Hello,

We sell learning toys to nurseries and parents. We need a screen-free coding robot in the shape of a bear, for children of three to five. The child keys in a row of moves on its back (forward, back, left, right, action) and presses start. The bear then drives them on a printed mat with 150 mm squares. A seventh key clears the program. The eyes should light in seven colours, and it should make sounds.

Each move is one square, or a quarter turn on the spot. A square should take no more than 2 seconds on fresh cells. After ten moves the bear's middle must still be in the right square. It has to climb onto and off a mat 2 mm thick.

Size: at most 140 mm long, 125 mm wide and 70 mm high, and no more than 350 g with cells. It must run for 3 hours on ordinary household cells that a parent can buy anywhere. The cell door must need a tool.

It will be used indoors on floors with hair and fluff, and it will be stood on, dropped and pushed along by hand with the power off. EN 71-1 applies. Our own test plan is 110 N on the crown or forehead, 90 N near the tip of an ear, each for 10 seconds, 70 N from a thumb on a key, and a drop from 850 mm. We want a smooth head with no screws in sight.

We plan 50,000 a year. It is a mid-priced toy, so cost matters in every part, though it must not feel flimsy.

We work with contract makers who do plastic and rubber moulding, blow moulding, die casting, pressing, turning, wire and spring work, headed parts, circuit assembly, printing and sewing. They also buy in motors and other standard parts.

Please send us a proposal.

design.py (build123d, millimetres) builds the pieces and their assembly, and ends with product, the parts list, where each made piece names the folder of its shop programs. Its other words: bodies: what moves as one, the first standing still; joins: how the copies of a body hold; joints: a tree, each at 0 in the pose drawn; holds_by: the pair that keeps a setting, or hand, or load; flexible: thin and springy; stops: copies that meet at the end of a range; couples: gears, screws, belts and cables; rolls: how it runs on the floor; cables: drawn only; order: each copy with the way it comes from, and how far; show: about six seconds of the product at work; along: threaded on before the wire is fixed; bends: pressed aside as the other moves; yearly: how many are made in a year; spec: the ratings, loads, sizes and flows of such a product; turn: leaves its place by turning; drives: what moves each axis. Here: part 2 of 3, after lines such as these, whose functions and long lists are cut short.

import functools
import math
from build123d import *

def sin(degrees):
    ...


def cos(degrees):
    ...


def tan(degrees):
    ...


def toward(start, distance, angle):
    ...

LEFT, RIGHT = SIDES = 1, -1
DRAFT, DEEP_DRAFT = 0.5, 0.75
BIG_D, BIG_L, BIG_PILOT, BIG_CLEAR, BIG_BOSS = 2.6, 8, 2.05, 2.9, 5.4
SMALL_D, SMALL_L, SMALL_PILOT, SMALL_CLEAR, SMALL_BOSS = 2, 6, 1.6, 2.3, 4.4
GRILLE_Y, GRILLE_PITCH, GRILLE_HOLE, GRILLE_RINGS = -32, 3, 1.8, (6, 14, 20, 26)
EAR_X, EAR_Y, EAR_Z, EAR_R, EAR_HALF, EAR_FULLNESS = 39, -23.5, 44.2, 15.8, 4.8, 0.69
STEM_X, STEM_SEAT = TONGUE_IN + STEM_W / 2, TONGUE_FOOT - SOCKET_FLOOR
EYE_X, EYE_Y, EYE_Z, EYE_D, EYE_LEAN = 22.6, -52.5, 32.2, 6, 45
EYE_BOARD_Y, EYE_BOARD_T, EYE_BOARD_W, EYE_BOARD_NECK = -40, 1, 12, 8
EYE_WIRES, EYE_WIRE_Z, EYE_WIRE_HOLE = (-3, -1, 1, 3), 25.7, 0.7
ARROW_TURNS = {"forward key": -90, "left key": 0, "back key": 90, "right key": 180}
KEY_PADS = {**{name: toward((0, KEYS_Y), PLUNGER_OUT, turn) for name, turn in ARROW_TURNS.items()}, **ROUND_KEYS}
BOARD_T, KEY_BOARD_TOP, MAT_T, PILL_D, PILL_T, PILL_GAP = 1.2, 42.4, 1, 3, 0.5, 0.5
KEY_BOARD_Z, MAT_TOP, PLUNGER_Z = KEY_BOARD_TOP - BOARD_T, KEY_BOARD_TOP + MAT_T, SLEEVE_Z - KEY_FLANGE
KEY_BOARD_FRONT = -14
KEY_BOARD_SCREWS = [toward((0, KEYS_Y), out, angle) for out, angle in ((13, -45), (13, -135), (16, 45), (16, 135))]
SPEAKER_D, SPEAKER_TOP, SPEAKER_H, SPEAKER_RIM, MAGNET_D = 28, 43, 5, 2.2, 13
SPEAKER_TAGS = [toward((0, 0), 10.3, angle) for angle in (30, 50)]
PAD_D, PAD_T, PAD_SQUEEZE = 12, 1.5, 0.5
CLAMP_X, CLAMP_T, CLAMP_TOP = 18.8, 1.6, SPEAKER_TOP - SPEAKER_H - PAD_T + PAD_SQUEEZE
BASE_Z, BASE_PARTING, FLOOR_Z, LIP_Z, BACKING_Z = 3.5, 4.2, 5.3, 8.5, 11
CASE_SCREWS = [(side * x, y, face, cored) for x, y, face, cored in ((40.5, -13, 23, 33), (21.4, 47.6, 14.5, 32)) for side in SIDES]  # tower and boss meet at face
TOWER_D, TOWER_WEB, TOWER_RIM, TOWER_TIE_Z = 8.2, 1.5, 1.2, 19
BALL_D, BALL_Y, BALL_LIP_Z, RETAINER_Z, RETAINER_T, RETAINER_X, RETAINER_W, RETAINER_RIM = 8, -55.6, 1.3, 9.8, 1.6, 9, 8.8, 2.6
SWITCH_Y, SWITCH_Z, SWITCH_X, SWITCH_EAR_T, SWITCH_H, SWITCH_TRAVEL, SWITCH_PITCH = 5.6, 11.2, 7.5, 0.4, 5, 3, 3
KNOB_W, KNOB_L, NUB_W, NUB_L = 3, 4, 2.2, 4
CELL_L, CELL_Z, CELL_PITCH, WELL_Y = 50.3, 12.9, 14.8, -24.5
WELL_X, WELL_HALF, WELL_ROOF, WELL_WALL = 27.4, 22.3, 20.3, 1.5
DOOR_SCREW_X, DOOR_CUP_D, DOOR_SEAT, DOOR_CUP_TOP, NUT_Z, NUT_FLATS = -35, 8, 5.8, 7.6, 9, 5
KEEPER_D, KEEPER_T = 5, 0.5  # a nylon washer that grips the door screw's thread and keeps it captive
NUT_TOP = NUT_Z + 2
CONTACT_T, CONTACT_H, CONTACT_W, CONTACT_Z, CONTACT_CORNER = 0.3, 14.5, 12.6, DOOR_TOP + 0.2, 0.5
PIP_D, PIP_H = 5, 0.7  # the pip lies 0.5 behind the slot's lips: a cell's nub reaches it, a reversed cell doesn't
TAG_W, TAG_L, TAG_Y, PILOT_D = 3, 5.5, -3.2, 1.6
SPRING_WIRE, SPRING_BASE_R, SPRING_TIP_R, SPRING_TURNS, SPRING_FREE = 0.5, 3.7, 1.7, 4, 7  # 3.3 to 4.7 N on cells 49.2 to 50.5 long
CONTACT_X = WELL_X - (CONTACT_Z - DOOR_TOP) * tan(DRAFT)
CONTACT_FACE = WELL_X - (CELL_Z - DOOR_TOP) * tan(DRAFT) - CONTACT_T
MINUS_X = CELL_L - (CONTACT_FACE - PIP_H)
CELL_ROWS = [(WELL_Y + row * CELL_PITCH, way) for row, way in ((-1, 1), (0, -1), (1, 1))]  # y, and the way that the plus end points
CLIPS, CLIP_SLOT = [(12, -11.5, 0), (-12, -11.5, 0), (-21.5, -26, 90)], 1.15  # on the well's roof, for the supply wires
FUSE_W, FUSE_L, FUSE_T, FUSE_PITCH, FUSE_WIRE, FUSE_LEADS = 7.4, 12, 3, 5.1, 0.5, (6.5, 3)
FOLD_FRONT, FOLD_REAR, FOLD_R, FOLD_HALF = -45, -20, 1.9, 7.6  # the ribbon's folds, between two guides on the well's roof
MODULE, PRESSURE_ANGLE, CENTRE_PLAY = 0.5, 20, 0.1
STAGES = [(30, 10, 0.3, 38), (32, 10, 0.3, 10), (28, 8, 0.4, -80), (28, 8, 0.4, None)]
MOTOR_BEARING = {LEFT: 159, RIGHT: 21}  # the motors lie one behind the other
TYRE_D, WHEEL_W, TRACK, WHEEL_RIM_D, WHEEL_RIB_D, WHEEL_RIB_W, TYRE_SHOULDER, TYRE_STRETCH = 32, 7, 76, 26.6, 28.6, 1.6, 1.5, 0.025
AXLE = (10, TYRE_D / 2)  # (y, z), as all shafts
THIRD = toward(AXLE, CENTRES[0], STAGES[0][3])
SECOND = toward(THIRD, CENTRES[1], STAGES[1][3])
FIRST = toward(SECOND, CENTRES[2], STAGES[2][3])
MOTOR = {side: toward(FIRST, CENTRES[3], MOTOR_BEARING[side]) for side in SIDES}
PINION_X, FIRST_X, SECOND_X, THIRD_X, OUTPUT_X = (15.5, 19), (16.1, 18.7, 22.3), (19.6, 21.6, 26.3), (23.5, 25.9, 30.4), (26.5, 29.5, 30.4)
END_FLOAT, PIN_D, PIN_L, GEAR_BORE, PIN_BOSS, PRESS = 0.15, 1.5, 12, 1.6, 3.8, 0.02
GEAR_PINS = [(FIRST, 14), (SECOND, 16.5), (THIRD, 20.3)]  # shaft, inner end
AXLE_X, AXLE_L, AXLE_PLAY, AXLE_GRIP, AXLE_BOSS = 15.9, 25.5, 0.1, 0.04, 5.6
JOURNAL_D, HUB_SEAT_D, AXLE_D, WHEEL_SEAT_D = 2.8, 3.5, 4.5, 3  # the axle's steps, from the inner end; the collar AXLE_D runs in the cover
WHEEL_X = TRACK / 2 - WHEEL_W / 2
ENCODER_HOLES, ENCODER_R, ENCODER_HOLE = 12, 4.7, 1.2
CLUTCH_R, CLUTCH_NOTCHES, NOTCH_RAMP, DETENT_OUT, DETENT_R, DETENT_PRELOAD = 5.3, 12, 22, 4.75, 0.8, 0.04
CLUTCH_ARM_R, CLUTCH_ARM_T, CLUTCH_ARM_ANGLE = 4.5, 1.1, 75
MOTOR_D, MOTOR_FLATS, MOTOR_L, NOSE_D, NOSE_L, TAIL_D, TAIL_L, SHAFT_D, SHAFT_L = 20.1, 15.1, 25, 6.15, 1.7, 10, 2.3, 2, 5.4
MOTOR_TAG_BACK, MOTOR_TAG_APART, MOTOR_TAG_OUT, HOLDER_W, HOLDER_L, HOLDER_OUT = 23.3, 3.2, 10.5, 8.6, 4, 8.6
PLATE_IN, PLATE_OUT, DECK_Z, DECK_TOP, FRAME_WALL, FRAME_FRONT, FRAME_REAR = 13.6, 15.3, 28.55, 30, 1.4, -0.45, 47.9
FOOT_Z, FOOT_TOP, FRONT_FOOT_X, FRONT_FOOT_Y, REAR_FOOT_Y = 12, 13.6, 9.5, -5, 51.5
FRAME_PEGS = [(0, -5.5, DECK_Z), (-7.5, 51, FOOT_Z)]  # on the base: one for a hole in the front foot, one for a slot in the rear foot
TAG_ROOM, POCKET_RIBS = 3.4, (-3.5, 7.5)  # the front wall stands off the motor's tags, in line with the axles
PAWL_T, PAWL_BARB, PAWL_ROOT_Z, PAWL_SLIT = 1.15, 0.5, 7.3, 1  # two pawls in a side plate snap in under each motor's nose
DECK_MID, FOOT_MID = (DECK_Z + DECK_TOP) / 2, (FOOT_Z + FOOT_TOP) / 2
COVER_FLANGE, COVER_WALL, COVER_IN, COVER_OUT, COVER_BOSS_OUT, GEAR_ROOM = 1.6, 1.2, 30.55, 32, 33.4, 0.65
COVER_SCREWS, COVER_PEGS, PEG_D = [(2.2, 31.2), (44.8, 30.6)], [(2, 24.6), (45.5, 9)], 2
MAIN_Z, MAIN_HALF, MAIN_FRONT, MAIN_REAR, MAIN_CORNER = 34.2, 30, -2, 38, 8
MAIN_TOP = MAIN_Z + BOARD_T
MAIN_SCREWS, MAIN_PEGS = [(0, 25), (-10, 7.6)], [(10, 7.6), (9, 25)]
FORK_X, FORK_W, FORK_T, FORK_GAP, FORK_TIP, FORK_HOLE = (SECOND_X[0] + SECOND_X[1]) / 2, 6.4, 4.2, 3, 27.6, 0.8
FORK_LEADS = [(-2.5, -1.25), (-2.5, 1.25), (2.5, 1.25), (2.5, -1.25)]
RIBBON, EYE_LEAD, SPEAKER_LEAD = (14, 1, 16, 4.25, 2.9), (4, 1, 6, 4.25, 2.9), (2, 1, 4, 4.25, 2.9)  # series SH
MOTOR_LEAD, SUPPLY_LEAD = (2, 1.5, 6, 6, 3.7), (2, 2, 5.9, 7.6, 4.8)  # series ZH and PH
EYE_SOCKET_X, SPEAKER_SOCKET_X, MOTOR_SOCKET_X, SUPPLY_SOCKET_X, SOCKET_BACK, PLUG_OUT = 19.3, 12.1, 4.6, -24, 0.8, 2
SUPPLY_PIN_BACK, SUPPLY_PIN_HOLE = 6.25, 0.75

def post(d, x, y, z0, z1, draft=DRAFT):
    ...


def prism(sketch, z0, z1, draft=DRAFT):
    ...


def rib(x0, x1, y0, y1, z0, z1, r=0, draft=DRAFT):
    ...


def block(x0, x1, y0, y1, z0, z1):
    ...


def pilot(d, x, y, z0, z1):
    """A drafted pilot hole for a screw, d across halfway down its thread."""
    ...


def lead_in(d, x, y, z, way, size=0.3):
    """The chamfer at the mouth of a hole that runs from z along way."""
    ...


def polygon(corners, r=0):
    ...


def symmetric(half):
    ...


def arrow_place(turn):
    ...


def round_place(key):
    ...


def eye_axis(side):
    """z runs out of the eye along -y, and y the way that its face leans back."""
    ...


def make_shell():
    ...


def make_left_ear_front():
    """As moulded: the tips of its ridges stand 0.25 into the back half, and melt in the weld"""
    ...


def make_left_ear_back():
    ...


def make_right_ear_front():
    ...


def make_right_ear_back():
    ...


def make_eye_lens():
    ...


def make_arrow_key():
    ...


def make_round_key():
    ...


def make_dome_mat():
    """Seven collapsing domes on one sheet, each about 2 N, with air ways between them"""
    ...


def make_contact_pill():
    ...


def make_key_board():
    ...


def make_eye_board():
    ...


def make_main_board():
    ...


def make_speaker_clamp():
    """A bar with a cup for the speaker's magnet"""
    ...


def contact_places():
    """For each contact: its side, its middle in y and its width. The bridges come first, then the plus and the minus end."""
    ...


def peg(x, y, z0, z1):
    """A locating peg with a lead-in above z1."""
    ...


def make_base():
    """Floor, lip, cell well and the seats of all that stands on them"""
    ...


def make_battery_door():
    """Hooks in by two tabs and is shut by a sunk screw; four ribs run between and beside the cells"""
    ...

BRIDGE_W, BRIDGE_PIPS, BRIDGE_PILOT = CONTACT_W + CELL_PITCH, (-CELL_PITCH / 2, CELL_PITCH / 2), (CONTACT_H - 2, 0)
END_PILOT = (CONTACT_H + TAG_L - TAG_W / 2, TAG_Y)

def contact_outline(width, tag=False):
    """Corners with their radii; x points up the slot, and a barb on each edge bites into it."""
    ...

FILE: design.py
def contact(outline, pips, pilot_at):
    with BuildPart() as plate:
        with BuildSketch() as blank:
            add(polygon([(x, y) for x, y, _ in outline]))
            fillet([corner for corner in blank.vertices() if any(r and math.dist((x, y), (corner.X, corner.Y)) < 0.01 for x, y, r in outline)], CONTACT_CORNER)
            with Locations(pilot_at):
                Circle(PILOT_D / 2, mode=Mode.SUBTRACT)
        extrude(amount=CONTACT_T, dir=(0, 0, 1))
        for z, mode in ((CONTACT_T, Mode.ADD), (0, Mode.SUBTRACT)):
            add([post(PIP_D + 2 * PIP_H, CELL_Z - CONTACT_Z, y, z, z + PIP_H, 45) for y in pips], mode=mode)
    return plate.part


def make_bridge_contact():
    return contact(contact_outline(BRIDGE_W), BRIDGE_PIPS, BRIDGE_PILOT)


def make_end_contact():
    return contact(contact_outline(CONTACT_W, tag=True), (0,), END_PILOT)


def make_ball_retainer():
    """A tray that bears a hand's weight on the nose, and under it a plug with a conical seat that the ball runs in"""
    r, seat = BALL_D / 2, 25
    apex = r + r / cos(seat) + 0.02 - RETAINER_Z
    with BuildPart() as retainer:
        with BuildSketch():
            SlotCenterToCenter(2 * RETAINER_X, RETAINER_W)
        extrude(amount=RETAINER_T + RETAINER_RIM)
        with BuildSketch(Plane.XY.offset(RETAINER_T)):
            SlotCenterToCenter(2 * RETAINER_X, RETAINER_W - 2.6)
        extrude(amount=RETAINER_RIM, mode=Mode.SUBTRACT)
        with BuildSketch(Plane.XZ):
            add(polygon([(1, 0), (r + 0.05, 0), (r + 0.05, apex - 3.1 * tan(seat) + 0.3), (r - 0.25, apex - 3.1 * tan(seat)), (3.1, apex - 3.1 * tan(seat)), (1, apex - tan(seat))]))
        revolve(axis=Axis.Z)
        add([post(2, 0, 0, RETAINER_T, -3, 0), post(5.6, 0, 0, RETAINER_T, -0.4, 20)], mode=Mode.SUBTRACT)
        with Locations(*[(side * RETAINER_X, 0) for side in SIDES]):
            Hole(SMALL_CLEAR / 2)
    return retainer.part


def make_switch_cap():
    """Slides on the floor of the base, with a nub through its slot"""
    tip = SWITCH_Z - KNOB_L
    with BuildPart() as cap:
        add(rib(-3.6, 3.6, -3.6, 3.6, FLOOR_Z + 0.1, FLOOR_Z + 1.2, 0.8, 0))
        add(rib(-NUB_W / 2, NUB_W / 2, -NUB_L / 2, NUB_L / 2, FLOOR_Z + 0.1, BASE_Z - 1.3, 0.5))
        add(rib(-2.7, 2.7, -2.7, 2.7, FLOOR_Z + 1.2, tip + 2.6, 0.8))
        add(block(-KNOB_W / 2 + 0.02, KNOB_W / 2 - 0.02, -KNOB_W / 2 + 0.02, KNOB_W / 2 - 0.02, tip, tip + 2.6), mode=Mode.SUBTRACT)
    return cap.part


# Gears: involute, 20 degrees
def tip_radius(teeth, shift):
    """The wheels' teeth are a tenth of a module longer than standard, to stay in mesh with the play of their pins."""
    return MODULE * (teeth / 2 + min(1.1 + shift, 1.3))


def teeth_sketch(teeth, shift):
    """The first tooth points along +x."""
    pitch = MODULE * teeth / 2
    base, root, tip = pitch * cos(PRESSURE_ANGLE), pitch - MODULE * (1.25 - shift), tip_radius(teeth, shift)

    def half_angle(r):
        involute = lambda angle: math.degrees(math.tan(angle) - angle)
        return math.degrees(MODULE * (math.pi / 4 + shift * tan(PRESSURE_ANGLE)) / pitch) + involute(math.radians(PRESSURE_ANGLE)) - involute(math.acos(min(base / r, 1)))

    start = max(base, root)
    middle, edges = start + 0.45 * (tip - start), []
    for k in range(teeth):
        spot = lambda r, way, tooth=k: Vector(*toward((0, 0), r, 360 * tooth / teeth + way * half_angle(r)))
        edges += [Edge.make_three_point_arc(spot(start, way), spot(middle, way), spot(tip, way)) for way in SIDES]
        edges += [Edge.make_line(spot(tip, -1), spot(tip, 1)), Edge.make_three_point_arc(spot(start, 1), toward((0, 0), root, 360 * (k + 0.5) / teeth), spot(start, -1, k + 1))]
    return Face(Wire(edges))


def wheel_teeth(stage):
    return teeth_sketch(STAGES[stage][0], -STAGES[stage][2])


def pinion_teeth(stage):
    return teeth_sketch(STAGES[stage][1], STAGES[stage][2])


def compound_gear(stage, faces, holes=0):
    """The wheel of one stage and the pinion of the next toward the axle."""
    with BuildPart() as gear:
        extrude(wheel_teeth(stage), amount=faces[1] - faces[0], dir=(0, 0, 1))
        extrude(pinion_teeth(stage - 1), amount=faces[2] - faces[0], dir=(0, 0, 1))
        Hole(GEAR_BORE / 2)
        add(lead_in(GEAR_BORE, 0, 0, 0, 1), mode=Mode.SUBTRACT)
        if holes:
            with PolarLocations(ENCODER_R, holes):
                Hole(ENCODER_HOLE / 2)
    return gear.part


def make_first_gear():
    return compound_gear(3, FIRST_X)


def make_encoder_gear():
    return compound_gear(2, SECOND_X, ENCODER_HOLES)


def make_third_gear():
    return compound_gear(1, THIRD_X)


def make_motor_pinion():
    with BuildPart() as pinion:
        extrude(pinion_teeth(3), amount=PINION_X[1] - PINION_X[0], dir=(0, 0, 1))
        Hole((SHAFT_D - PRESS) / 2)
        add(lead_in(SHAFT_D - PRESS, 0, 0, 0, 1, 0.2), mode=Mode.SUBTRACT)
    return pinion.part


def make_output_gear():
    """Loose on the axle's collar; the clutch hub lies in its notched recess, in grease, and slips at 36 to 52 mN m either way"""
    notch = polygon([(0, 0), (-1.3 * tan(NOTCH_RAMP), 1.3), (-1.3 * tan(NOTCH_RAMP), -1.3)])
    with BuildPart() as gear:
        extrude(wheel_teeth(0), amount=OUTPUT_X[2] - OUTPUT_X[0], dir=(0, 0, 1))
        with BuildSketch():
            Circle(CLUTCH_R)
            with PolarLocations(DETENT_OUT - DETENT_PRELOAD + DETENT_R / cos(NOTCH_RAMP), CLUTCH_NOTCHES):
                add(notch)
        extrude(amount=OUTPUT_X[1] - OUTPUT_X[0], mode=Mode.SUBTRACT)
        Hole((AXLE_D + AXLE_PLAY) / 2)
    return gear.part


def make_clutch_hub():
    """Two spokes, each with a spring arm and a detent to either side, so that it holds alike both ways; the ramps are too flat for the leading arms to wedge"""
    with BuildPart() as hub:
        with BuildSketch():
            Circle(HUB_SEAT_D / 2 + 1.1)
            SlotCenterToCenter(2 * (CLUTCH_ARM_R - 0.4), 1.2, rotation=-CLUTCH_ARM_ANGLE)
            for spoke in (-CLUTCH_ARM_ANGLE, 180 - CLUTCH_ARM_ANGLE):
                SlotArc(Edge.make_circle(CLUTCH_ARM_R, start_angle=spoke - CLUTCH_ARM_ANGLE, end_angle=spoke + CLUTCH_ARM_ANGLE), CLUTCH_ARM_T)
                with Locations(*[toward((0, 0), DETENT_OUT, spoke + way * CLUTCH_ARM_ANGLE) for way in SIDES]):
                    Circle(DETENT_R)
        extrude(amount=OUTPUT_X[1] - OUTPUT_X[0])
        Hole((HUB_SEAT_D - AXLE_GRIP) / 2)
        add([lead_in(HUB_SEAT_D - AXLE_GRIP, 0, 0, z, way, 0.2) for z, way in ((0, 1), (OUTPUT_X[1] - OUTPUT_X[0], -1))], mode=Mode.SUBTRACT)
    return hub.part


def axle_profile():
    """(r, z) from the inner end: journal, the hub's seat, the collar, the wheel's seat."""
    hub, collar, wheel = (x - AXLE_X for x in (OUTPUT_X[0], OUTPUT_X[1], WHEEL_X))
    journal, seat, r, stub = JOURNAL_D / 2, HUB_SEAT_D / 2, AXLE_D / 2, WHEEL_SEAT_D / 2
    return [(0, 0), (journal - 0.3, 0), (journal, 0.3), (journal, hub - 0.3), (seat, hub + 0.3), (seat, collar), (r - 0.1, collar), (r, collar + 0.1),
            (r, wheel - 0.3), (r - 0.2, wheel), (stub + 0.15, wheel), (stub, wheel + 0.15), (stub, AXLE_L - 0.3), (stub - 0.3, AXLE_L), (0, AXLE_L)]


def make_axle():
    """The hub is pressed on from the inner end and the wheel from the outer, each over its own knurl and up to the collar; the knurls are drawn plain"""
    with BuildPart() as axle:
        with BuildSketch(Plane.XZ):
            add(polygon(axle_profile()))
        revolve(axis=Axis.Z)
    return axle.part


def tyre_seat(stretch):
    """Half of the rim's section, from the middle plane outward."""
    rib_r, rim_r = WHEEL_RIB_D / 2 - stretch, WHEEL_RIM_D / 2 - stretch
    return [(rib_r, 0), (rib_r - WHEEL_RIB_W / 2 * tan(1), WHEEL_RIB_W / 2), (rim_r, WHEEL_RIB_W / 2), (rim_r - (WHEEL_W - WHEEL_RIB_W) / 2 * tan(DRAFT), WHEEL_W / 2)]


def make_wheel():
    """The rib round the rim keeps the tyre on"""
    half, rim, bore = WHEEL_W / 2, WHEEL_RIM_D / 2, (WHEEL_SEAT_D - AXLE_GRIP) / 2
    profile = [(bore, 0), *tyre_seat(0), (rim - 1.4, half), (rim - 1.45, 0.8), (3.3, 0.8), (3.25, half), (bore + 0.3, half), (bore, half - 0.3)]
    with BuildPart() as wheel:
        with BuildSketch(Plane.XZ):
            add(polygon(profile))
        revolve(axis=Axis.Z)
        add([Rot(0, 0, angle) * rib(2.5, rim - 1, -0.55, 0.55, 0.8, half - 0.5) for angle in range(0, 360, 60)])
        mirror(about=Plane.XY)
    return wheel.part


def make_tyre():
    """As moulded; stretched onto the rim it grows to 32.4 across"""
    with BuildPart() as tyre:
        with BuildSketch(Plane.XZ) as section:
            add(polygon([*tyre_seat(TYRE_STRETCH * WHEEL_RIM_D / 2), (TYRE_D / 2, WHEEL_W / 2), (TYRE_D / 2, 0)]))
            mirror(about=Plane.XZ)
            fillet([corner for corner in section.vertices().group_by(Axis.X)[-1] if abs(corner.Y) > 1], TYRE_SHOULDER)
        revolve(axis=Axis.Z)
    return tyre.part


# Gear case
def plate_outline(bottom, top):
    """The frame's side plates and the covers' flanges, in (y, z)."""
    return polygon([(2, bottom), (FRAME_REAR - 0.2, bottom), (FRAME_REAR, FOOT_MID), (FRAME_REAR - 0.3, top - 2), (FRAME_REAR - 2.3, top), (FRAME_FRONT + 2, top), (FRAME_FRONT + 0.1, top - 2), (FRAME_FRONT, DECK_MID), (FRAME_FRONT + 0.25, bottom + 2.7)])


def nose_seat(side):
    """The motor's nose comes up a slot between two pawls, which snap in under it; in (y, z, x)."""
    (y, z), r = MOTOR[side], NOSE_D / 2 + 0.05
    mouth, throat = r + 0.25, NOSE_D / 2 - PAWL_BARB
    tip = z - math.sqrt(r**2 - throat**2)
    root = mouth + (throat - mouth) * (PAWL_ROOT_Z - FLOOR_Z) / (tip - FLOOR_Z) + PAWL_T
    half = [(mouth, FLOOR_Z), (throat, tip), (throat + PAWL_T, tip), (root, PAWL_ROOT_Z), (root + PAWL_SLIT, PAWL_ROOT_Z), (root + PAWL_SLIT, tip + 1.2)]
    with BuildSketch() as seat:
        add(polygon([(y + across, height) for across, height in symmetric(half)]))
        with Locations((y, z)):
            Circle(r)
    return prism(seat.sketch, PLATE_IN, PLATE_OUT, 0)


def frame_side_holes(side):
    """The holes that a side core forms: for the gear pins, the axle, the motor's nose and the cover's screws."""
    holes = [post(PIN_D - PRESS, *shaft, THIRD_X[0], inner, 0) for shaft, inner in GEAR_PINS]
    holes += [post(JOURNAL_D + AXLE_PLAY, *AXLE, THIRD_X[0], PLATE_OUT, 0), nose_seat(side), *[post(SMALL_PILOT, y, z, PLATE_OUT, PLATE_OUT - 5, 0) for y, z in COVER_SCREWS]]
    return [Plane.YZ * (hole if side == LEFT else hole.mirror(Plane.XY)) for hole in holes]


def holder_slot():
    """The rear motor's brush holder and tags come up this slot in the frame's rear wall."""
    (y, z), x = MOTOR[RIGHT], MOTOR_L - PLATE_IN
    return rib(x - HOLDER_L - 1.3, x + 1.3, y + MOTOR_FLATS / 2 - 1.5, y + MOTOR_FLATS / 2 + 3.5, FOOT_Z, z + HOLDER_W / 2 + 0.6, draft=4)


def make_gear_frame():
    pocket, wall_z = MOTOR_FLATS / 2 + 0.1, FOOT_Z
    front, rear = MOTOR[LEFT][0] - pocket - TAG_ROOM, MOTOR[RIGHT][0] + pocket
    lean, heel = (DECK_Z - wall_z) * tan(DRAFT), FRAME_PEGS[1][0] - 2.6
    ends = FIRST_X[0] - END_FLOAT, SECOND_X[0] - END_FLOAT, THIRD_X[0] - END_FLOAT
    with BuildPart() as frame:
        # one side plate with its thrust bosses, axle bearing, pegs and screw bosses, then the other
        add(Plane.YZ * prism(plate_outline(FLOOR_Z, MAIN_Z), PLATE_IN, PLATE_OUT, 0))
        for edge, deck in ((FLOOR_Z, DECK_Z), (MAIN_Z, DECK_TOP)):
            inside = PLATE_IN + abs(deck - edge) * tan(DRAFT)
            add(rib(-inside, inside, FRAME_FRONT - 5, FRAME_REAR + 5, edge, deck), mode=Mode.SUBTRACT)
        add([Plane.YZ * post(PIN_BOSS, *FIRST, PLATE_OUT, ends[0]), Plane.YZ * post(PIN_BOSS, *toward(SECOND, 0.35, STAGES[2][3] + 180), PLATE_OUT, ends[1]), Plane.YZ * post(PIN_BOSS, *THIRD, PLATE_OUT, ends[2])])
        add(Plane.YZ * post(AXLE_BOSS, *AXLE, PLATE_OUT, THIRD_X[0] - 0.4))
        add([Plane.YZ * peg(y, z, PLATE_OUT, PLATE_OUT + COVER_FLANGE) for y, z in COVER_PEGS])
        add([rib(PLATE_OUT - 6, PLATE_IN + 1, y - SMALL_BOSS / 2, y + SMALL_BOSS / 2, DECK_TOP, z + SMALL_BOSS / 2, 0.6) for y, z in COVER_SCREWS])
        add([Plane.YZ * lead_in(PIN_D - PRESS, *shaft, end, -1, 0.2) for (shaft, _), end in zip(GEAR_PINS, ends)] + [Plane.YZ * lead_in(JOURNAL_D + AXLE_PLAY, *AXLE, THIRD_X[0] - 0.4, -1)], mode=Mode.SUBTRACT)
        mirror(about=Plane.YZ)

        # deck, the walls of the two motor pockets, and the feet
        add(block(-PLATE_IN, PLATE_IN, FRAME_FRONT + 0.5, rear + FRAME_WALL, DECK_Z, DECK_TOP))
        walls = [[(front - FRAME_WALL - 2 * lean, DECK_Z), (front, DECK_Z), (front - lean, wall_z), (front - FRAME_WALL - lean, wall_z)],
                 [(MOTOR[LEFT][0] + pocket, DECK_Z), (MOTOR[RIGHT][0] - pocket, DECK_Z), (MOTOR[RIGHT][0] - pocket - lean, wall_z), (MOTOR[LEFT][0] + pocket + lean, wall_z)],
                 [(rear, DECK_Z), (rear + FRAME_WALL, DECK_Z), (rear + FRAME_WALL + lean, wall_z), (rear + lean, wall_z)]]
        add([Plane.YZ * prism(polygon(wall), -PLATE_IN - 0.3, PLATE_IN + 0.3, 0) for wall in walls])
        add([rib(x - 0.7, x + 0.7, front - 0.8, front + TAG_ROOM, DECK_Z, wall_z) for x in POCKET_RIBS])
        add([rib(-PLATE_IN - 0.3, PLATE_IN + 0.3, FRONT_FOOT_Y - 3.4, 4, DECK_Z, DECK_TOP, 1.5, 0), block(heel, 4.4, rear + 0.5, REAR_FOOT_Y, FOOT_Z, FOOT_TOP), rib(heel, 4.4, rear + 0.5, REAR_FOOT_Y + 3.2, FOOT_Z, FOOT_TOP, 3, 0)])
        add([Plane.YZ * prism(polygon([(rear + 0.5, FOOT_TOP), (REAR_FOOT_Y, FOOT_TOP), (rear + 0.5, FOOT_TOP + 4)]), side * 3.2, side * 4.4, 0) for side in SIDES])
        gusset = polygon([(FRONT_FOOT_Y - 1.8, DECK_TOP), (3.5, DECK_TOP), (3.5, DECK_TOP + 2.6), (-1.5, DECK_TOP + 2.6)])
        add([Plane.YZ * prism(gusset, side * (PLATE_IN - 1.2), side * (PLATE_IN + 0.3), 0) for side in SIDES])
        add([*[post(BIG_CLEAR, side * FRONT_FOOT_X, FRONT_FOOT_Y, DECK_Z, DECK_TOP, 0) for side in SIDES], post(BIG_CLEAR, 0, REAR_FOOT_Y, FOOT_Z, FOOT_TOP, 0)], mode=Mode.SUBTRACT)
        (x, y, _), (slot_x, slot_y, _), r = *FRAME_PEGS, PEG_D / 2 + 0.06
        add([post(2 * r, x, y, DECK_Z, DECK_TOP, 0), rib(slot_x - r, slot_x + r, slot_y - r - 0.3, slot_y + r + 0.3, FOOT_Z, FOOT_TOP, r - 0.1, 0)], mode=Mode.SUBTRACT)
        add([hole for side in SIDES for hole in frame_side_holes(side)], mode=Mode.SUBTRACT)

        # each motor comes in from below, its tail in a groove; the front one's lead goes up through the deck, the rear one's tags through the wall
        for side, (y, z) in MOTOR.items():
            add(rib(-side * (PLATE_IN - 1), -side * (MOTOR_L + TAIL_L - PLATE_IN + 0.4), y - TAIL_D / 2 - 0.4, y + TAIL_D / 2 + 0.4, FLOOR_Z, z + TAIL_D / 2 + 0.3), mode=Mode.SUBTRACT)
        holder = MOTOR_L - PLATE_IN
        add(rib(-holder - 1.2, -holder + 5.6, front + 0.3, front + 4.5, DECK_Z, DECK_TOP, 0.5, 0), mode=Mode.SUBTRACT)
        add(holder_slot(), mode=Mode.SUBTRACT)

        # bosses and pegs of the main board
        add([post(SMALL_BOSS, x, y, DECK_TOP, MAIN_Z) for x, y in MAIN_SCREWS] + [post(PEG_D + 1, x, y, DECK_TOP, MAIN_Z) for x, y in MAIN_PEGS])
        add([peg(x, y, MAIN_Z, MAIN_TOP) for x, y in MAIN_PEGS])
        add([pilot(SMALL_PILOT, x, y, MAIN_Z, DECK_Z) for x, y in MAIN_SCREWS], mode=Mode.SUBTRACT)
    return frame.part


def blister(grow):
    """The outline that wraps the gear train, in (y, z)."""
    tips = [tip_radius(wheel, -shift) for wheel, _, shift, _ in STAGES]
    rounds = [(AXLE, tips[0]), (FIRST, tips[3]), (MOTOR[RIGHT], tip_radius(*STAGES[3][1:3])), (SECOND, tips[2]), (THIRD, tips[1])]
    normals = [math.degrees(math.atan2(b[1] - a[1], b[0] - a[0]) - math.acos((ra - rb) / math.dist(a, b))) for (a, ra), (b, rb) in zip(rounds, rounds[1:] + rounds[:1])]
    with BuildSketch() as sketch:
        with BuildLine():
            for k, (centre, r) in enumerate(rounds):
                following, next_r = rounds[(k + 1) % len(rounds)]
                CenterArc(centre, r + grow, normals[k - 1], (normals[k] - normals[k - 1]) % 360)
                Line(toward(centre, r + grow, normals[k]), toward(following, next_r + grow, normals[k]))
        make_face()
    return sketch.sketch


@functools.cache
def make_left_gear_cover():
    """Drawn in (y, z, x) of the product."""
    flange, ends = PLATE_OUT + COVER_FLANGE, [faces[2] + END_FLOAT for faces in (FIRST_X, SECOND_X, THIRD_X)]
    with BuildPart() as cover:
        add(prism(plate_outline(FLOOR_Z + 0.15, MAIN_Z - 0.3), PLATE_OUT, flange, 0))
        add(prism(blister(GEAR_ROOM + COVER_WALL), flange, COVER_OUT))
        fillet(cover.edges().group_by(Axis.Z)[-1], 0.8)
        add(prism(blister(GEAR_ROOM), PLATE_OUT, COVER_IN), mode=Mode.SUBTRACT)
        add([post(PIN_BOSS, *FIRST, COVER_IN, ends[0]), post(PIN_BOSS, *SECOND, COVER_IN, ends[1])])
        add([post(PIN_BOSS + 0.4, *THIRD, COVER_OUT, COVER_BOSS_OUT), post(AXLE_D + 3, *AXLE, COVER_OUT, WHEEL_X - END_FLOAT)])
        add([post(GEAR_BORE, *shaft, end, inner + PIN_L + 0.2, 0) for (shaft, inner), end in zip(GEAR_PINS, ends)], mode=Mode.SUBTRACT)
        add([lead_in(GEAR_BORE, *shaft, end, 1, 0.25) for (shaft, _), end in zip(GEAR_PINS, ends)], mode=Mode.SUBTRACT)
        add([post(AXLE_D + AXLE_PLAY, *AXLE, COVER_IN, WHEEL_X, 0), lead_in(AXLE_D + AXLE_PLAY, *AXLE, COVER_IN, 1)], mode=Mode.SUBTRACT)
        add(post(2 * CLUTCH_R + 3, *AXLE, COVER_IN, COVER_IN + 0.4, 0).cut(post(2 * CLUTCH_R - 1, *AXLE, COVER_IN, COVER_OUT, 0)), mode=Mode.SUBTRACT)  # clears the output gear's gate
        with Locations(*COVER_SCREWS):
            Hole(SMALL_CLEAR / 2)
        with Locations(*COVER_PEGS):
            Hole(PEG_D / 2 + 0.08)
        add(fork_window(), mode=Mode.SUBTRACT)
    return cover.part


def fork_window():
    half = FORK_T / 2 + 0.8
    return rib(SECOND[0] - half, SECOND[0] + half, FORK_TIP, MAIN_Z + 2, PLATE_OUT, FORK_X + FORK_W / 2 + 0.4, draft=3.5)


def make_right_gear_cover():
    with BuildPart() as cover:
        add(make_left_gear_cover())
        mirror(about=Plane.XY, mode=Mode.REPLACE)
    return cover.part


# Bought parts
def make_motor():
    with BuildPart() as motor:
        with BuildSketch():
            Circle(MOTOR_D / 2)
            Rectangle(MOTOR_FLATS, MOTOR_D, mode=Mode.INTERSECT)
        extrude(amount=-MOTOR_L)
        add([post(NOSE_D, 0, 0, 0, NOSE_L, 0), post(TAIL_D, 0, 0, -MOTOR_L, -MOTOR_L - TAIL_L, 0)])
        add(block(-HOLDER_OUT, -MOTOR_FLATS / 2, -HOLDER_W / 2, HOLDER_W / 2, -MOTOR_L, HOLDER_L - MOTOR_L))
        add([block(-MOTOR_TAG_OUT, -HOLDER_OUT, way * MOTOR_TAG_APART - 0.7, way * MOTOR_TAG_APART + 0.7, -MOTOR_TAG_BACK - 0.15, -MOTOR_TAG_BACK + 0.15) for way in SIDES])
        add([post(SHAFT_D + 0.06, 0, 0, NOSE_L, -MOTOR_L - TAIL_L, 0), post(13.4, 0, 0, -1.9, -17.1, 0), post(5.4, 0, 0, -17.1, -22.1, 0)], mode=Mode.SUBTRACT)
    return motor.part


def make_motor_rotor():
    with BuildPart() as rotor:
        add([post(SHAFT_D, 0, 0, SHAFT_L, -MOTOR_L - TAIL_L + 0.1, 0), post(12.8, 0, 0, -2, -17, 0), post(4.6, 0, 0, -17, -22, 0)])
    return rotor.part


def make_motor_capacitor():
    """In the motor's frame: it lies between the two tags."""
    with BuildPart() as capacitor:
        add(Pos(0, 0, -MOTOR_TAG_BACK) * rib(-HOLDER_OUT - 2.1, -HOLDER_OUT - 0.1, -1.8, 1.8, -1.5, 1.5, 0.9, 0))
        add(block(-HOLDER_OUT - 1.35, -HOLDER_OUT - 0.85, -MOTOR_TAG_APART - 0.5, MOTOR_TAG_APART + 0.5, -MOTOR_TAG_BACK - 0.65, -MOTOR_TAG_BACK - 0.15))
    return capacitor.part


def make_fuse():
    """Lying flat, its leads along +y; the longer one laps the plus contact's tag, and its face there is x = 0."""
    x = -FUSE_WIRE / 2 - FUSE_PITCH / 2
    with BuildPart() as fuse:
        add(rib(x - FUSE_W / 2, x + FUSE_W / 2, -FUSE_L, 0, -FUSE_T / 2, FUSE_T / 2, 2, 0))
        add([block(x + way * FUSE_PITCH / 2 - FUSE_WIRE / 2, x + way * FUSE_PITCH / 2 + FUSE_WIRE / 2, -1, length, -FUSE_WIRE / 2, FUSE_WIRE / 2) for way, length in zip(SIDES, FUSE_LEADS)])
    return fuse.part


def make_gear_pin():
    with BuildPart() as pin:
        add(post(PIN_D, 0, 0, 0, PIN_L, 0))
        chamfer(pin.edges().filter_by(GeomType.CIRCLE), 0.15)
    return pin.part


def make_ball():
    with BuildPart() as ball:
        Sphere(BALL_D / 2)
    return ball.part


def make_cell():
    with BuildPart() as cell:
        add(post(14.3, 0, 0, 0, CELL_L - 1.2, 0))
        chamfer(cell.edges().filter_by(GeomType.CIRCLE), 0.45)
        add(post(5.1, 0, 0, CELL_L - 1.2, CELL_L, 0))
    return cell.part


def make_cell_spring():
    """As the cell presses it, with half a flat turn at each end."""
    rise, steps = CONTACT_FACE - MINUS_X - SPRING_WIRE, 12 * SPRING_TURNS
    height = lambda turn: SPRING_WIRE / 2 + rise * min(max((turn - 0.5) / (SPRING_TURNS - 1), 0), 1)
    with BuildPart() as spring:
        with BuildLine():
            coil = Spline([(*toward((0, 0), SPRING_BASE_R + (SPRING_TIP_R - SPRING_BASE_R) * k / steps, 30 * k), height(k / 12)) for k in range(steps + 1)])
        with BuildSketch(Plane(coil @ 0, z_dir=coil % 0)):
            Circle(SPRING_WIRE / 2)
        sweep()
    return spring.part


def pan_screw(d, length, head_d, head_h, point, tip_d):
    with BuildPart() as screw:
        with BuildSketch(Plane.XZ):
            with BuildLine():
                Polyline((0.33 * head_d, head_h), (0, head_h), (0, -length), (tip_d / 2, -length), (d / 2, point - length), (d / 2, 0), (head_d / 2, 0), (head_d / 2, 0.5 * head_h))
                TangentArc((head_d / 2, 0.5 * head_h), (0.33 * head_d, head_h), tangent=(0, 1))
            make_face()
        revolve(axis=Axis.Z)
        with BuildSketch(Plane.XY.offset(head_h)):  # cross recess
            Rectangle(0.55 * head_d, 0.22 * d)
            Rectangle(0.22 * d, 0.55 * head_d)
        extrude(amount=-0.6 * head_h, mode=Mode.SUBTRACT)
    return screw.part


def make_long_screw():
    return pan_screw(BIG_D, BIG_L, 4.9, 2.15, 2.1, 0.5)


def make_short_screw():
    return pan_screw(SMALL_D, SMALL_L, 3.8, 1.65, 1.6, 0.4)


def make_door_screw():
    return pan_screw(2.5, 6, 5, 2.1, 0.3, 1.9)


def make_door_nut():
    with BuildPart() as nut:
        with BuildSketch():
            RegularPolygon(NUT_FLATS / 2, 6, major_radius=False)
            Circle(1.25, mode=Mode.SUBTRACT)
        extrude(amount=NUT_TOP - NUT_Z)
    return nut.part


def make_screw_keeper():
    with BuildPart() as washer:
        with BuildSketch():
            Circle(KEEPER_D / 2)
            Circle(1.24, mode=Mode.SUBTRACT)
        extrude(amount=KEEPER_T)
    return washer.part


def make_speaker():
    r, back = SPEAKER_D / 2, -SPEAKER_RIM - 0.8
    with BuildPart() as speaker:
        with BuildSketch(Plane.XZ):
            add(polygon([(0, -0.6), (4.5, -1.4), (r - 1.5, -0.6), (r - 1.5, 0), (r, 0), (r, -SPEAKER_RIM), (r - 1.5, -SPEAKER_RIM), (r - 2, back), (MAGNET_D / 2, back), (MAGNET_D / 2, -SPEAKER_H), (0, -SPEAKER_H)]))
        revolve(axis=Axis.Z)
        add([post(1.5, x, y, back + 0.5, back - 0.5, 0) for x, y in SPEAKER_TAGS])
    return speaker.part


def make_speaker_pad():
    with BuildPart() as pad:
        add(post(PAD_D, 0, 0, 0, PAD_T, 0))
    return pad.part

def make_power_switch():
    """Knob downward; z = 0 is the face of its ears."""
    with BuildPart() as switch:
        add([block(-5.3, 5.3, -2.85, 2.85, 0, SWITCH_H), rib(-9.75, 9.75, -2.85, 2.85, 0, SWITCH_EAR_T, 1, 0)])
        add([block(k * SWITCH_PITCH - 0.2, k * SWITCH_PITCH + 0.2, -0.7, 0.7, SWITCH_H, SWITCH_H + 3) for k in (-1, 0, 1)])
        half = (KNOB_W + SWITCH_TRAVEL) / 2
        add([block(-half, half, -KNOB_W / 2 - 0.05, KNOB_W / 2 + 0.05, 0, 0.5), block(-4.8, 4.8, -2.25, 2.25, 0.5, 3)], mode=Mode.SUBTRACT)
        with Locations(*[(side * SWITCH_X, 0) for side in SIDES]):
            Hole(SMALL_CLEAR / 2)
    return switch.part


def make_switch_slider():
    with BuildPart() as slider:
        add([block(-KNOB_W / 2, KNOB_W / 2, -KNOB_W / 2, KNOB_W / 2, -KNOB_L, 0.55), block(-3.1, 3.1, -2.2, 2.2, 0.55, 2.95)])
    return slider.part


def make_optical_fork():
    """On a spacer under the main board, whose underside is z = 0."""
    tip = FORK_TIP - MAIN_Z
    with BuildPart() as fork:
        add(block(-FORK_W / 2, FORK_W / 2, -FORK_T / 2, FORK_T / 2, tip, 0))
        add(block(-FORK_GAP / 2, FORK_GAP / 2, -FORK_T, FORK_T, tip, tip + 4.3), mode=Mode.SUBTRACT)
        add([post(0.5, x, y, 0, BOARD_T + 0.8, 0) for x, y in FORK_LEADS])
    return fork.part


def plug_nose(lead, grow):
    """What goes into the socket: a body with a key on top."""
    _, _, width, depth, height = lead
    return [block(-width / 2 + 0.6 - grow, width / 2 - 0.6 + grow, 0, 0.7 * depth, 0.45 - grow, height - 0.65 + grow), block(-0.5 - grow, 0.5 + grow, 0, 0.7 * depth, height - 0.65, height - 0.3 + grow)]


def socket(lead, pins=False):
    """The mouth lies in y = 0 and faces -y; the board's face is z = 0."""
    _, pitch, width, depth, height = lead
    with BuildPart() as housing:
        add(block(-width / 2, width / 2, 0, depth, 0, height))
        add(plug_nose(lead, -0.01), mode=Mode.SUBTRACT)
        if pins:
            add([post(0.6, way * pitch / 2, SUPPLY_PIN_BACK, 0, -BOARD_T - 1, 0) for way in SIDES])
    return housing.part


def plug(lead):
    _, _, width, _, height = lead
    with BuildPart() as housing:
        add([*plug_nose(lead, 0), block(-width / 2, width / 2, -PLUG_OUT, 0, 0.2, height - 0.1)])
    return housing.part


def make_ribbon_socket():
    return socket(RIBBON)


def make_ribbon_plug():
    return plug(RIBBON)


def make_eye_socket():
    return socket(EYE_LEAD)


def make_eye_plug():
    return plug(EYE_LEAD)


def make_speaker_socket():
    return socket(SPEAKER_LEAD)


def make_speaker_plug():
    return plug(SPEAKER_LEAD)


def make_motor_socket():
    return socket(MOTOR_LEAD)


def make_motor_plug():
    return plug(MOTOR_LEAD)


def make_supply_socket():
    return socket(SUPPLY_LEAD, pins=True)


def make_supply_plug():
    return plug(SUPPLY_LEAD)


# Places
def on_shaft(side, shaft, x, turn=0.0):
    """z points outward along the shaft, and the first tooth at turn, counted from +y toward +z."""
    return Plane((side * x, *shaft), x_dir=(0, cos(turn), sin(turn)), z_dir=(side, 0, 0)).location


def tooth_turns(side):
    """How the output, third, encoder and first gear and the motor's pinion stand so that they mesh."""
    turns = [0.0]
    for wheel, pinion, _, bearing in STAGES:
        bearing = MOTOR_BEARING[side] if bearing is None else bearing
        turns.append((bearing + 180 + (180 - (turns[-1] - bearing) * wheel) / pinion) % 360)
    return turns


def motor_place(side):
    return on_shaft(side, MOTOR[side], PLATE_IN, 90 - 90 * side)


def from_below(x, y, z):
    return Location((x, y, z), (0, 180, 0))


def contact_place(side, y):
    return Plane((side * CONTACT_X, y, CONTACT_Z), x_dir=(-side * sin(DRAFT), 0, cos(DRAFT)), z_dir=(-side * cos(DRAFT), 0, -sin(DRAFT))).location


PLUS_TAG = (contact_place(LEFT, contact_places()[2][1]) * Location((CONTACT_H + TAG_L - 0.5, TAG_Y, CONTACT_T))).position
FUSE_PLACE = Location((PLUS_TAG.X, PLUS_TAG.Y + TAG_W / 2 - FUSE_LEADS[0], PLUS_TAG.Z))
RIBBON_PLACES = [Location((0, MAIN_FRONT + SOCKET_BACK, MAIN_TOP)), from_below(0, KEY_BOARD_FRONT + SOCKET_BACK, KEY_BOARD_Z)]
EYE_LEAD_PLACES = [from_below(side * EYE_SOCKET_X, KEY_BOARD_FRONT + SOCKET_BACK, KEY_BOARD_Z) for side in SIDES]
SPEAKER_LEAD_PLACE = from_below(SPEAKER_SOCKET_X, KEY_BOARD_FRONT + SOCKET_BACK, KEY_BOARD_Z)
MOTOR_LEAD_PLACES = [Location((-side * MOTOR_SOCKET_X, MAIN_REAR, MAIN_TOP), (0, 0, 180)) for side in SIDES]
SUPPLY_LEAD_PLACE = Location((SUPPLY_SOCKET_X, MAIN_FRONT, MAIN_TOP))

if __name__ == "__main__":
    lens, arrow_key, round_key, pill, eye_board = make_eye_lens(), make_arrow_key(), make_round_key(), make_contact_pill(), make_eye_board()
    bridge, end_contact, cell, long_screw, short_screw = make_bridge_contact(), make_end_contact(), make_cell(), make_long_screw(), make_short_screw()
    cell_spring = make_cell_spring()
    motor, rotor, capacitor, pinion, pin = make_motor(), make_motor_rotor(), make_motor_capacitor(), make_motor_pinion(), make_gear_pin()
    first_gear, encoder_gear, third_gear, output_gear, hub = make_first_gear(), make_encoder_gear(), make_third_gear(), make_output_gear(), make_clutch_hub()
    axle, wheel, tyre, fork = make_axle(), make_wheel(), make_tyre(), make_optical_fork()
    ribbon_socket, ribbon_plug, eye_socket, eye_plug, motor_socket, motor_plug = make_ribbon_socket(), make_ribbon_plug(), make_eye_socket(), make_eye_plug(), make_motor_socket(), make_motor_plug()
    assembly = Compound(children=[
        Location() * make_base(),  # Base-1
        Location() * make_shell(),  # Shell-1
        Location((EAR_X, EAR_Y, EAR_Z)) * make_left_ear_front(),  # Left ear front-1
        Location((EAR_X, EAR_Y, EAR_Z)) * make_left_ear_back(),  # Left ear back-1
        Location((-EAR_X, EAR_Y, EAR_Z)) * make_right_ear_front(),  # Right ear front-1
        Location((-EAR_X, EAR_Y, EAR_Z)) * make_right_ear_back(),  # Right ear back-1
        *[from_below(side * STEM_X, EAR_Y, STEM_SEAT) * long_screw for side in SIDES],  # Ear screw
        *[eye_axis(side) * lens for side in SIDES],  # Eye lens
        *[Location((side * EYE_X, EYE_BOARD_Y, EYE_Z), (90, 0, 0)) * eye_board for side in SIDES],  # Eye board
        *[arrow_place(turn) * arrow_key for turn in ARROW_TURNS.values()],  # Arrow key
        round_place("start key") * round_key,  # Start key-1
        round_place("clear key") * round_key,  # Clear key-1
        round_place("action key") * round_key,  # Action key-1
        Location((0, 0, KEY_BOARD_TOP)) * make_dome_mat(),  # Dome mat-1
        *[Location((x, y, KEY_BOARD_TOP + PILL_GAP)) * pill for x, y in KEY_PADS.values()],  # Contact pill
        Location((0, 0, KEY_BOARD_Z)) * make_key_board(),  # Key board-1
        *[from_below(x, y, KEY_BOARD_Z) * short_screw for x, y in KEY_BOARD_SCREWS],  # Key board screw
        Location((0, GRILLE_Y, SPEAKER_TOP)) * make_speaker(),  # Speaker-1
        Location((0, GRILLE_Y, CLAMP_TOP)) * make_speaker_pad(),  # Speaker pad-1
        Location((0, GRILLE_Y, CLAMP_TOP)) * make_speaker_clamp(),  # Speaker clamp-1
        *[from_below(side * CLAMP_X, GRILLE_Y, CLAMP_TOP - CLAMP_T) * short_screw for side in SIDES],  # Speaker screw
        *[from_below(x, y, face - TOWER_WEB) * long_screw for x, y, face, _ in CASE_SCREWS],  # Case screw
        Location() * make_battery_door(),  # Battery door-1
        from_below(DOOR_SCREW_X, WELL_Y, DOOR_SEAT) * make_door_screw(),  # Door screw-1
        Location((DOOR_SCREW_X, WELL_Y, DOOR_CUP_TOP - KEEPER_T - 0.1)) * make_screw_keeper(),  # Screw keeper-1
        Location((DOOR_SCREW_X, WELL_Y, NUT_Z)) * make_door_nut(),  # Door nut-1
        *[contact_place(side, y) * bridge for side, y, _ in contact_places()[:2]],  # Bridge contact
        *[contact_place(side, y) * end_contact for side, y, _ in contact_places()[2:]],  # End contact
        *[contact_place(-way, y) * Location((CELL_Z - CONTACT_Z, 0, CONTACT_T)) * cell_spring for y, way in CELL_ROWS],  # Cell spring
        *[Location((-way * MINUS_X, y, CELL_Z), (0, 90 * way, 0)) * cell for y, way in CELL_ROWS],  # Cell
        FUSE_PLACE * make_fuse(),  # Fuse-1
        Location((0, BALL_Y, BALL_D / 2)) * make_ball(),  # Support ball-1
        Location((0, BALL_Y, RETAINER_Z)) * make_ball_retainer(),  # Ball retainer-1
        *[Location((side * RETAINER_X, BALL_Y, RETAINER_Z + RETAINER_T)) * short_screw for side in SIDES],  # Retainer screw
        Location((0, SWITCH_Y, SWITCH_Z)) * make_power_switch(),  # Power switch-1
        Location((SWITCH_TRAVEL / 2, SWITCH_Y, SWITCH_Z)) * make_switch_slider(),  # Switch slider-1
        Location((SWITCH_TRAVEL / 2, SWITCH_Y, 0)) * make_switch_cap(),  # Switch cap-1
        *[Location((side * SWITCH_X, SWITCH_Y, SWITCH_Z + SWITCH_EAR_T)) * short_screw for side in SIDES],  # Switch screw
        Location() * make_gear_frame(),  # Gear frame-1
        Plane.YZ.location * make_left_gear_cover(),  # Left gear cover-1
        Plane.YZ.location * make_right_gear_cover(),  # Right gear cover-1
        *[on_shaft(side, spot, PLATE_OUT + COVER_FLANGE) * short_screw for side in SIDES for spot in COVER_SCREWS],  # Cover screw
        *[Location(spot) * long_screw for spot in [*[(side * FRONT_FOOT_X, FRONT_FOOT_Y, DECK_TOP) for side in SIDES], (0, REAR_FOOT_Y, FOOT_TOP)]],  # Frame screw
        *[motor_place(side) * motor for side in SIDES],  # Motor
        *[motor_place(side) * rotor for side in SIDES],  # Motor rotor
        *[motor_place(side) * capacitor for side in SIDES],  # Motor capacitor
        *[on_shaft(side, MOTOR[side], PINION_X[0], tooth_turns(side)[4]) * pinion for side in SIDES],  # Motor pinion
        *[on_shaft(side, shaft, inner) * pin for side in SIDES for shaft, inner in GEAR_PINS],  # Gear pin
        *[on_shaft(side, FIRST, FIRST_X[0], tooth_turns(side)[3]) * first_gear for side in SIDES],  # First gear
        *[on_shaft(side, SECOND, SECOND_X[0], tooth_turns(side)[2]) * encoder_gear for side in SIDES],  # Encoder gear
        *[on_shaft(side, THIRD, THIRD_X[0], tooth_turns(side)[1]) * third_gear for side in SIDES],  # Third gear
        *[on_shaft(side, AXLE, OUTPUT_X[0]) * output_gear for side in SIDES],  # Output gear
        *[on_shaft(side, AXLE, OUTPUT_X[0]) * hub for side in SIDES],  # Clutch hub
        *[on_shaft(side, AXLE, AXLE_X) * axle for side in SIDES],  # Axle
        *[on_shaft(side, AXLE, TRACK / 2) * wheel for side in SIDES],  # Wheel
        *[on_shaft(side, AXLE, TRACK / 2) * tyre for side in SIDES],  # Tyre
        Location((0, 0, MAIN_Z)) * make_main_board(),  # Main board-1
        *[Location((x, y, MAIN_TOP)) * short_screw for x, y in MAIN_SCREWS],  # Main board screw
        *[Location((side * FORK_X, SECOND[0], MAIN_Z)) * fork for side in SIDES],  # Encoder fork
        *[place * ribbon_socket for place in RIBBON_PLACES],  # Ribbon socket
        *[place * ribbon_plug for place in RIBBON_PLACES],  # Ribbon plug
        *[place * eye_socket for place in EYE_LEAD_PLACES],  # Eye socket
        *[place * eye_plug for place in EYE_LEAD_PLACES],  # Eye plug
        SPEAKER_LEAD_PLACE * make_speaker_socket(),  # Speaker socket-1
        SPEAKER_LEAD_PLACE * make_speaker_plug(),  # Speaker plug-1
        *[place * motor_socket for place in MOTOR_LEAD_PLACES],  # Motor socket
        *[place * motor_plug for place in MOTOR_LEAD_PLACES],  # Motor plug
        SUPPLY_LEAD_PLACE * make_supply_socket(),  # Supply socket-1
        SUPPLY_LEAD_PLACE * make_supply_plug(),  # Supply plug-1
    ])


def plug_way(place, lead, way):
    """Where one wire leaves the back of a plug."""
    ways, pitch, _, _, height = lead
    return tuple((place * Location(((way - (ways - 1) / 2) * pitch, -PLUG_OUT, height / 2))).position)


def wire(d, colour, *stops):
    return {"d": d, "finish": f"{colour} plastic", "through": [["body", list(point), list(heading)] for point, heading in stops]}


AHEAD, BACK, UP, DOWN = (0, -1, 0), (0, 1, 0), (0, 0, 1), (0, 0, -1)


def ribbon_wire(way):
    """The ribbon is 150 long, so that the head can lie beside the base; it is creased, and folds in four layers between the guides."""
    start = plug_way(RIBBON_PLACES[0], RIBBON, way)
    x, z, folds = start[0], WELL_ROOF + WELL_WALL + 0.6, []
    for layer, (y, out) in enumerate(((FOLD_FRONT, -1), (FOLD_REAR, 1), (FOLD_FRONT, -1))):
        level = z + 2 * FOLD_R * layer
        folds += [((x, y, level), (0, out, 0)), ((x, y + out * FOLD_R, level + FOLD_R), UP), ((x, y, level + 2 * FOLD_R), (0, -out, 0))]
    return wire(0.6, "grey" if way else "red", (start, AHEAD), ((x, -11, 30), DOWN), ((x, -18, z), AHEAD), *folds, ((x, -24, z + 6 * FOLD_R), BACK),
                (plug_way(RIBBON_PLACES[1], RIBBON, RIBBON[0] - 1 - way), BACK))


def eye_wire(side, way, colour):
    end = plug_way(EYE_LEAD_PLACES[SIDES.index(side)], EYE_LEAD, EYE_LEAD[0] - 1 - way)
    return wire(0.6, colour, ((side * EYE_X + EYE_WIRES[way], EYE_BOARD_Y, EYE_WIRE_Z), BACK), ((end[0] + side, -29, 28), (-0.2 * side, 1, 0.3)), ((end[0], -21, 33.5), (0, 0.2, 1)), (end, BACK))


def speaker_wire(way, colour):
    x, y = SPEAKER_TAGS[way]
    start = plug_way(SPEAKER_LEAD_PLACE, SPEAKER_LEAD, way)
    return wire(0.6, colour, (start, AHEAD), ((start[0] - 1, -20.5, 38.2), (-0.45, -1, -0.1)), ((x, GRILLE_Y + y, SPEAKER_TOP - SPEAKER_RIM - 1.3), (-0.5, -0.6, 0.5)))


def motor_wire(side, way, colour):
    """The wire on the upper tag rises straight from it, the one on the lower tag beside the capacitor."""
    end = plug_way(MOTOR_LEAD_PLACES[SIDES.index(side)], MOTOR_LEAD, way)
    upper = way == (1 if side == LEFT else 0)
    x, y, z = (motor_place(side) * Location((0.5 - MOTOR_TAG_OUT, MOTOR_TAG_APART * (1 if upper else -1), 0.15 - MOTOR_TAG_BACK))).position
    lane, level = x + side * (0.45 if upper else 2.8), DECK_TOP + 1.1
    stops = [((lane, y, z), UP)] if upper else [((x, y, z), (side, 0, 0)), ((lane, y, z + 2.8), UP)]
    if side == LEFT:  # through the deck, and back under the main board
        stops += [((lane, y, level - 3), UP), ((lane, y + 3, level), BACK), ((end[0], end[1] - 8, level), BACK), ((end[0], end[1], level), BACK), ((end[0], end[1] + 3.1, (level + end[2]) / 2), UP)]
    else:
        stops += [((lane, y, DECK_Z - 4), UP), ((end[0], y, level), UP)]
    return wire(0.9, colour, *stops, (end, AHEAD))


def supply_wires():
    fused = tuple((FUSE_PLACE * Location((-FUSE_WIRE / 2 - FUSE_PITCH, FUSE_LEADS[1], 0))).position)
    minus = tuple((contact_place(RIGHT, contact_places()[3][1]) * Location((END_PILOT[0] + 1, TAG_Y, CONTACT_T))).position)
    into_minus, into_plus = [plug_way(SUPPLY_LEAD_PLACE, SUPPLY_LEAD, way) for way in (0, 1)]
    pins, level, across = SWITCH_Z + SWITCH_H + 3, WELL_ROOF + WELL_WALL + 0.9, (-1, 0, 0)

    def clip(k, heading):
        return [((CLIPS[k][0] + reach * heading[0], CLIPS[k][1] + reach * heading[1], level), heading) for reach in (-2, 2)]

    return [wire(1.2, "red", (fused, BACK), *clip(0, across), ((4.3, -5.5, 24), (0, 1, 0.15)), ((SWITCH_PITCH, 1, 24.5), BACK), ((SWITCH_PITCH, SWITCH_Y, pins), DOWN)),
            wire(1.2, "red", ((0, SWITCH_Y, pins), UP), ((-2, 1, 24.5), (-0.5, -1, 0)), ((-4.3, -5.5, 24), (0, -1, -0.15)), *clip(1, across), ((into_plus[0], -9, 31.5), UP), (into_plus, BACK)),
            wire(1.2, "black", (minus, (1, 0, 0)), *clip(2, BACK), ((into_minus[0], -15.5, 24), (0, 1, 0.3)), ((into_minus[0], -9, 31.5), UP), (into_minus, BACK))]


def copies(name, *numbers):
    return [f"{name}-{n}" for n in numbers]


def put(names, way, travel, **more):
    return {"put": names, "from": list(way), "travel": travel, **more}


def made(folder, material, finish, **more):
    return {"folder": folder, "material": material, "finish": finish, **more}


def bought(name, finish, material, grams):
    return {"bought": name, "finish": finish, "material": material, "grams": grams}


def drive_steps(side, n):
    """Gears and clutch are greased as they go in. Hub and wheel are pressed on before the axle enters the frame, with its far end on an anvil."""
    out = (side, 0, 0)
    return [put(copies("Gear pin", 3 * n - 2, 3 * n - 1, 3 * n), out, 20),
            {"group": f"motor {n}", "steps": [{"put": [f"Motor-{n}", f"Motor rotor-{n}"]}, put([f"Motor capacitor-{n}"], (0, -side, 0), 8), put([f"Motor pinion-{n}"], out, 12)]},
            put([f"@motor {n}"], DOWN, 35), put([f"First gear-{n}"], out, 20), put([f"Encoder gear-{n}"], out, 20), put([f"Third gear-{n}"], out, 20),
            {"group": f"axle {n}", "steps": [{"put": [f"Axle-{n}"]}, put([f"Clutch hub-{n}"], (-side, 0, 0), 20), put([f"Output gear-{n}"], out, 20),
                                             put([f"{HAND[side].title()} gear cover-1"], out, 30), put([f"Wheel-{n}"], out, 12)]},
            put([f"@axle {n}"], out, 25), put(copies("Cover screw", 2 * n - 1, 2 * n), out, 30), put([f"Tyre-{n}"], out, 10)]


def ear_steps(side, n):
    ear = f"{HAND[side].title()} ear"
    return [{"group": ear, "steps": [{"put": [f"{ear} back-1"]}, put([f"{ear} front-1"], AHEAD, 10)]}, put([f"@{ear}"], UP, 30), put([f"Ear screw-{n}"], DOWN, 45)]


HAND = {LEFT: "left", RIGHT: "right"}
SPRUNG = [(f"Cell spring-{n}", plate, way) for n, plate, (_, way) in zip((1, 2, 3), ("End contact-2", "Bridge contact-1", "Bridge contact-2"), CELL_ROWS)]
NUMBERED = list(zip(SIDES, (1, 2)))
TRAIN = [("wheel", "Output gear", AXLE, TRACK / 2), ("third gear", "Third gear", THIRD, THIRD_X[1]), ("encoder gear", "Encoder gear", SECOND, SECOND_X[1]), ("first gear", "First gear", FIRST, FIRST_X[1]), ("rotor", "Motor pinion", None, PINION_X[0])]
KEY_COPIES = dict(zip(KEY_PADS, [*copies("Arrow key", 1, 2, 3, 4), "Start key-1", "Clear key-1", "Action key-1"]))
ORANGE, BLACK, WHITE = "#ff9a0d plastic", "black plastic", "white plastic"
MOTOR_NAME = "130 brushed DC motor with short knurled shaft, 3 to 6 V, 7000 rpm at 0.5 mN m and 4.5 V"
SWITCH_NAME = "miniature slide switch SPDT 6 V 2 A with detent"
LONG_SCREW, SHORT_SCREW = {"bought": f"TAPPING {BIG_D}x{BIG_L}"}, {"bought": f"TAPPING {SMALL_D}x{SMALL_L}"}
STEP = 150  # one square of the mat

product = {
    "name": "Screen-free coding bear, a toy floor robot",
    "yearly": 50000,
    "pieces": {
        "Shell": made("shell", "ABS", ORANGE),
        **{f"{hand.title()} ear {half}": made(f"{hand}_ear_{half}", "PC", ORANGE) for hand in HAND.values() for half in ("front", "back")},
        "Eye lens": made("eye_lens", "PC", "#5a78f0 plastic"),
        "Arrow key": made("arrow_key", "ABS", "#129be0 plastic"),
        "Start key": made("round_key", "ABS", "#1fa81f plastic"),
        "Clear key": made("round_key", "ABS", "#dc1410 plastic"),
        "Action key": made("round_key", "ABS", "#ffdc14 plastic"),
        "Dome mat": made("dome_mat", "silicone", "light grey rubber"),
        "Speaker clamp": made("speaker_clamp", "ABS", BLACK),
        "Base": made("base", "ABS", ORANGE),
        "Battery door": made("battery_door", "ABS", ORANGE),
        "Bridge contact": made("bridge_contact", "steel DC01", "nickel"),
        "End contact": made("end_contact", "steel DC01", "nickel"),
        "Ball retainer": made("ball_retainer", "acetal (POM)", WHITE),
        "Switch cap": made("switch_cap", "ABS", BLACK),
        "Gear frame": made("gear_frame", "ABS", BLACK),
        "Left gear cover": made("left_gear_cover", "ABS", BLACK),
        "Right gear cover": made("right_gear_cover", "ABS", BLACK),
        "Motor pinion": made("motor_pinion", "acetal (POM)", WHITE),
        "First gear": made("first_gear", "acetal (POM)", WHITE),
        "Encoder gear": made("encoder_gear", "acetal (POM)", BLACK),
        "Third gear": made("third_gear", "acetal (POM)", WHITE),
        "Output gear": made("output_gear", "acetal (POM)", WHITE),
        "Clutch hub": made("clutch_hub", "acetal (POM)", WHITE),
        "Axle": made("axle", "cold-heading steel C10C", "nickel"),
        "Wheel": made("wheel", "ABS", WHITE),
        "Tyre": made("tyre", "TPE", "black rubber"),
        "Main board": made("main_board", "FR4", "green"),
        "Key board": made("key_board", "FR4", "green"),
        "Eye board": made("eye_board", "FR4", "green"),
        **{name: LONG_SCREW for name in ("Ear screw", "Case screw", "Frame screw")},
        **{name: SHORT_SCREW for name in ("Key board screw", "Speaker screw", "Retainer screw", "Switch screw", "Cover screw", "Main board screw")},
        "Door screw": {"bought": "ISO7045 M2.5x6"},
        "Door nut": {"bought": "ISO4032 M2.5"},
        "Screw keeper": bought("nylon retaining washer for M2.5, 5 x 0.5", WHITE, "PA6", 0.01),
        "Gear pin": {"bought": f"ISO2338 {PIN_D}x{PIN_L}"},
        "Support ball": {"bought": f"BALL {BALL_D}"},
        "Cell": {"bought": "CELL AA", "grams": 23},  # alkaline, 1.5 V, 2.4 Ah
        "Fuse": bought("resettable fuse (PTC), radial, holds 0.9 A, trips at 1.8 A", "#e8c832 plastic", "PA6", 0.4),
        "Motor": bought(MOTOR_NAME, "zinc steel", "steel", 12),
        "Motor rotor": bought(MOTOR_NAME, "steel", "steel", 5),
        "Motor capacitor": bought("ceramic suppression capacitor 100 nF 50 V", "#d9a441 plastic", "ceramic", 0.1),
        "Encoder fork": bought("slotted photo-interrupter (optical encoder), 3 mm gap, with spacer", BLACK, "PC", 0.2),
        "Speaker": bought("speaker 28 mm 8 ohm 0.5 W", BLACK, "ABS", 5),
        "Speaker pad": bought("self-adhesive soft foam pad 12 x 1.5", "black rubber", "foam", 0.03),
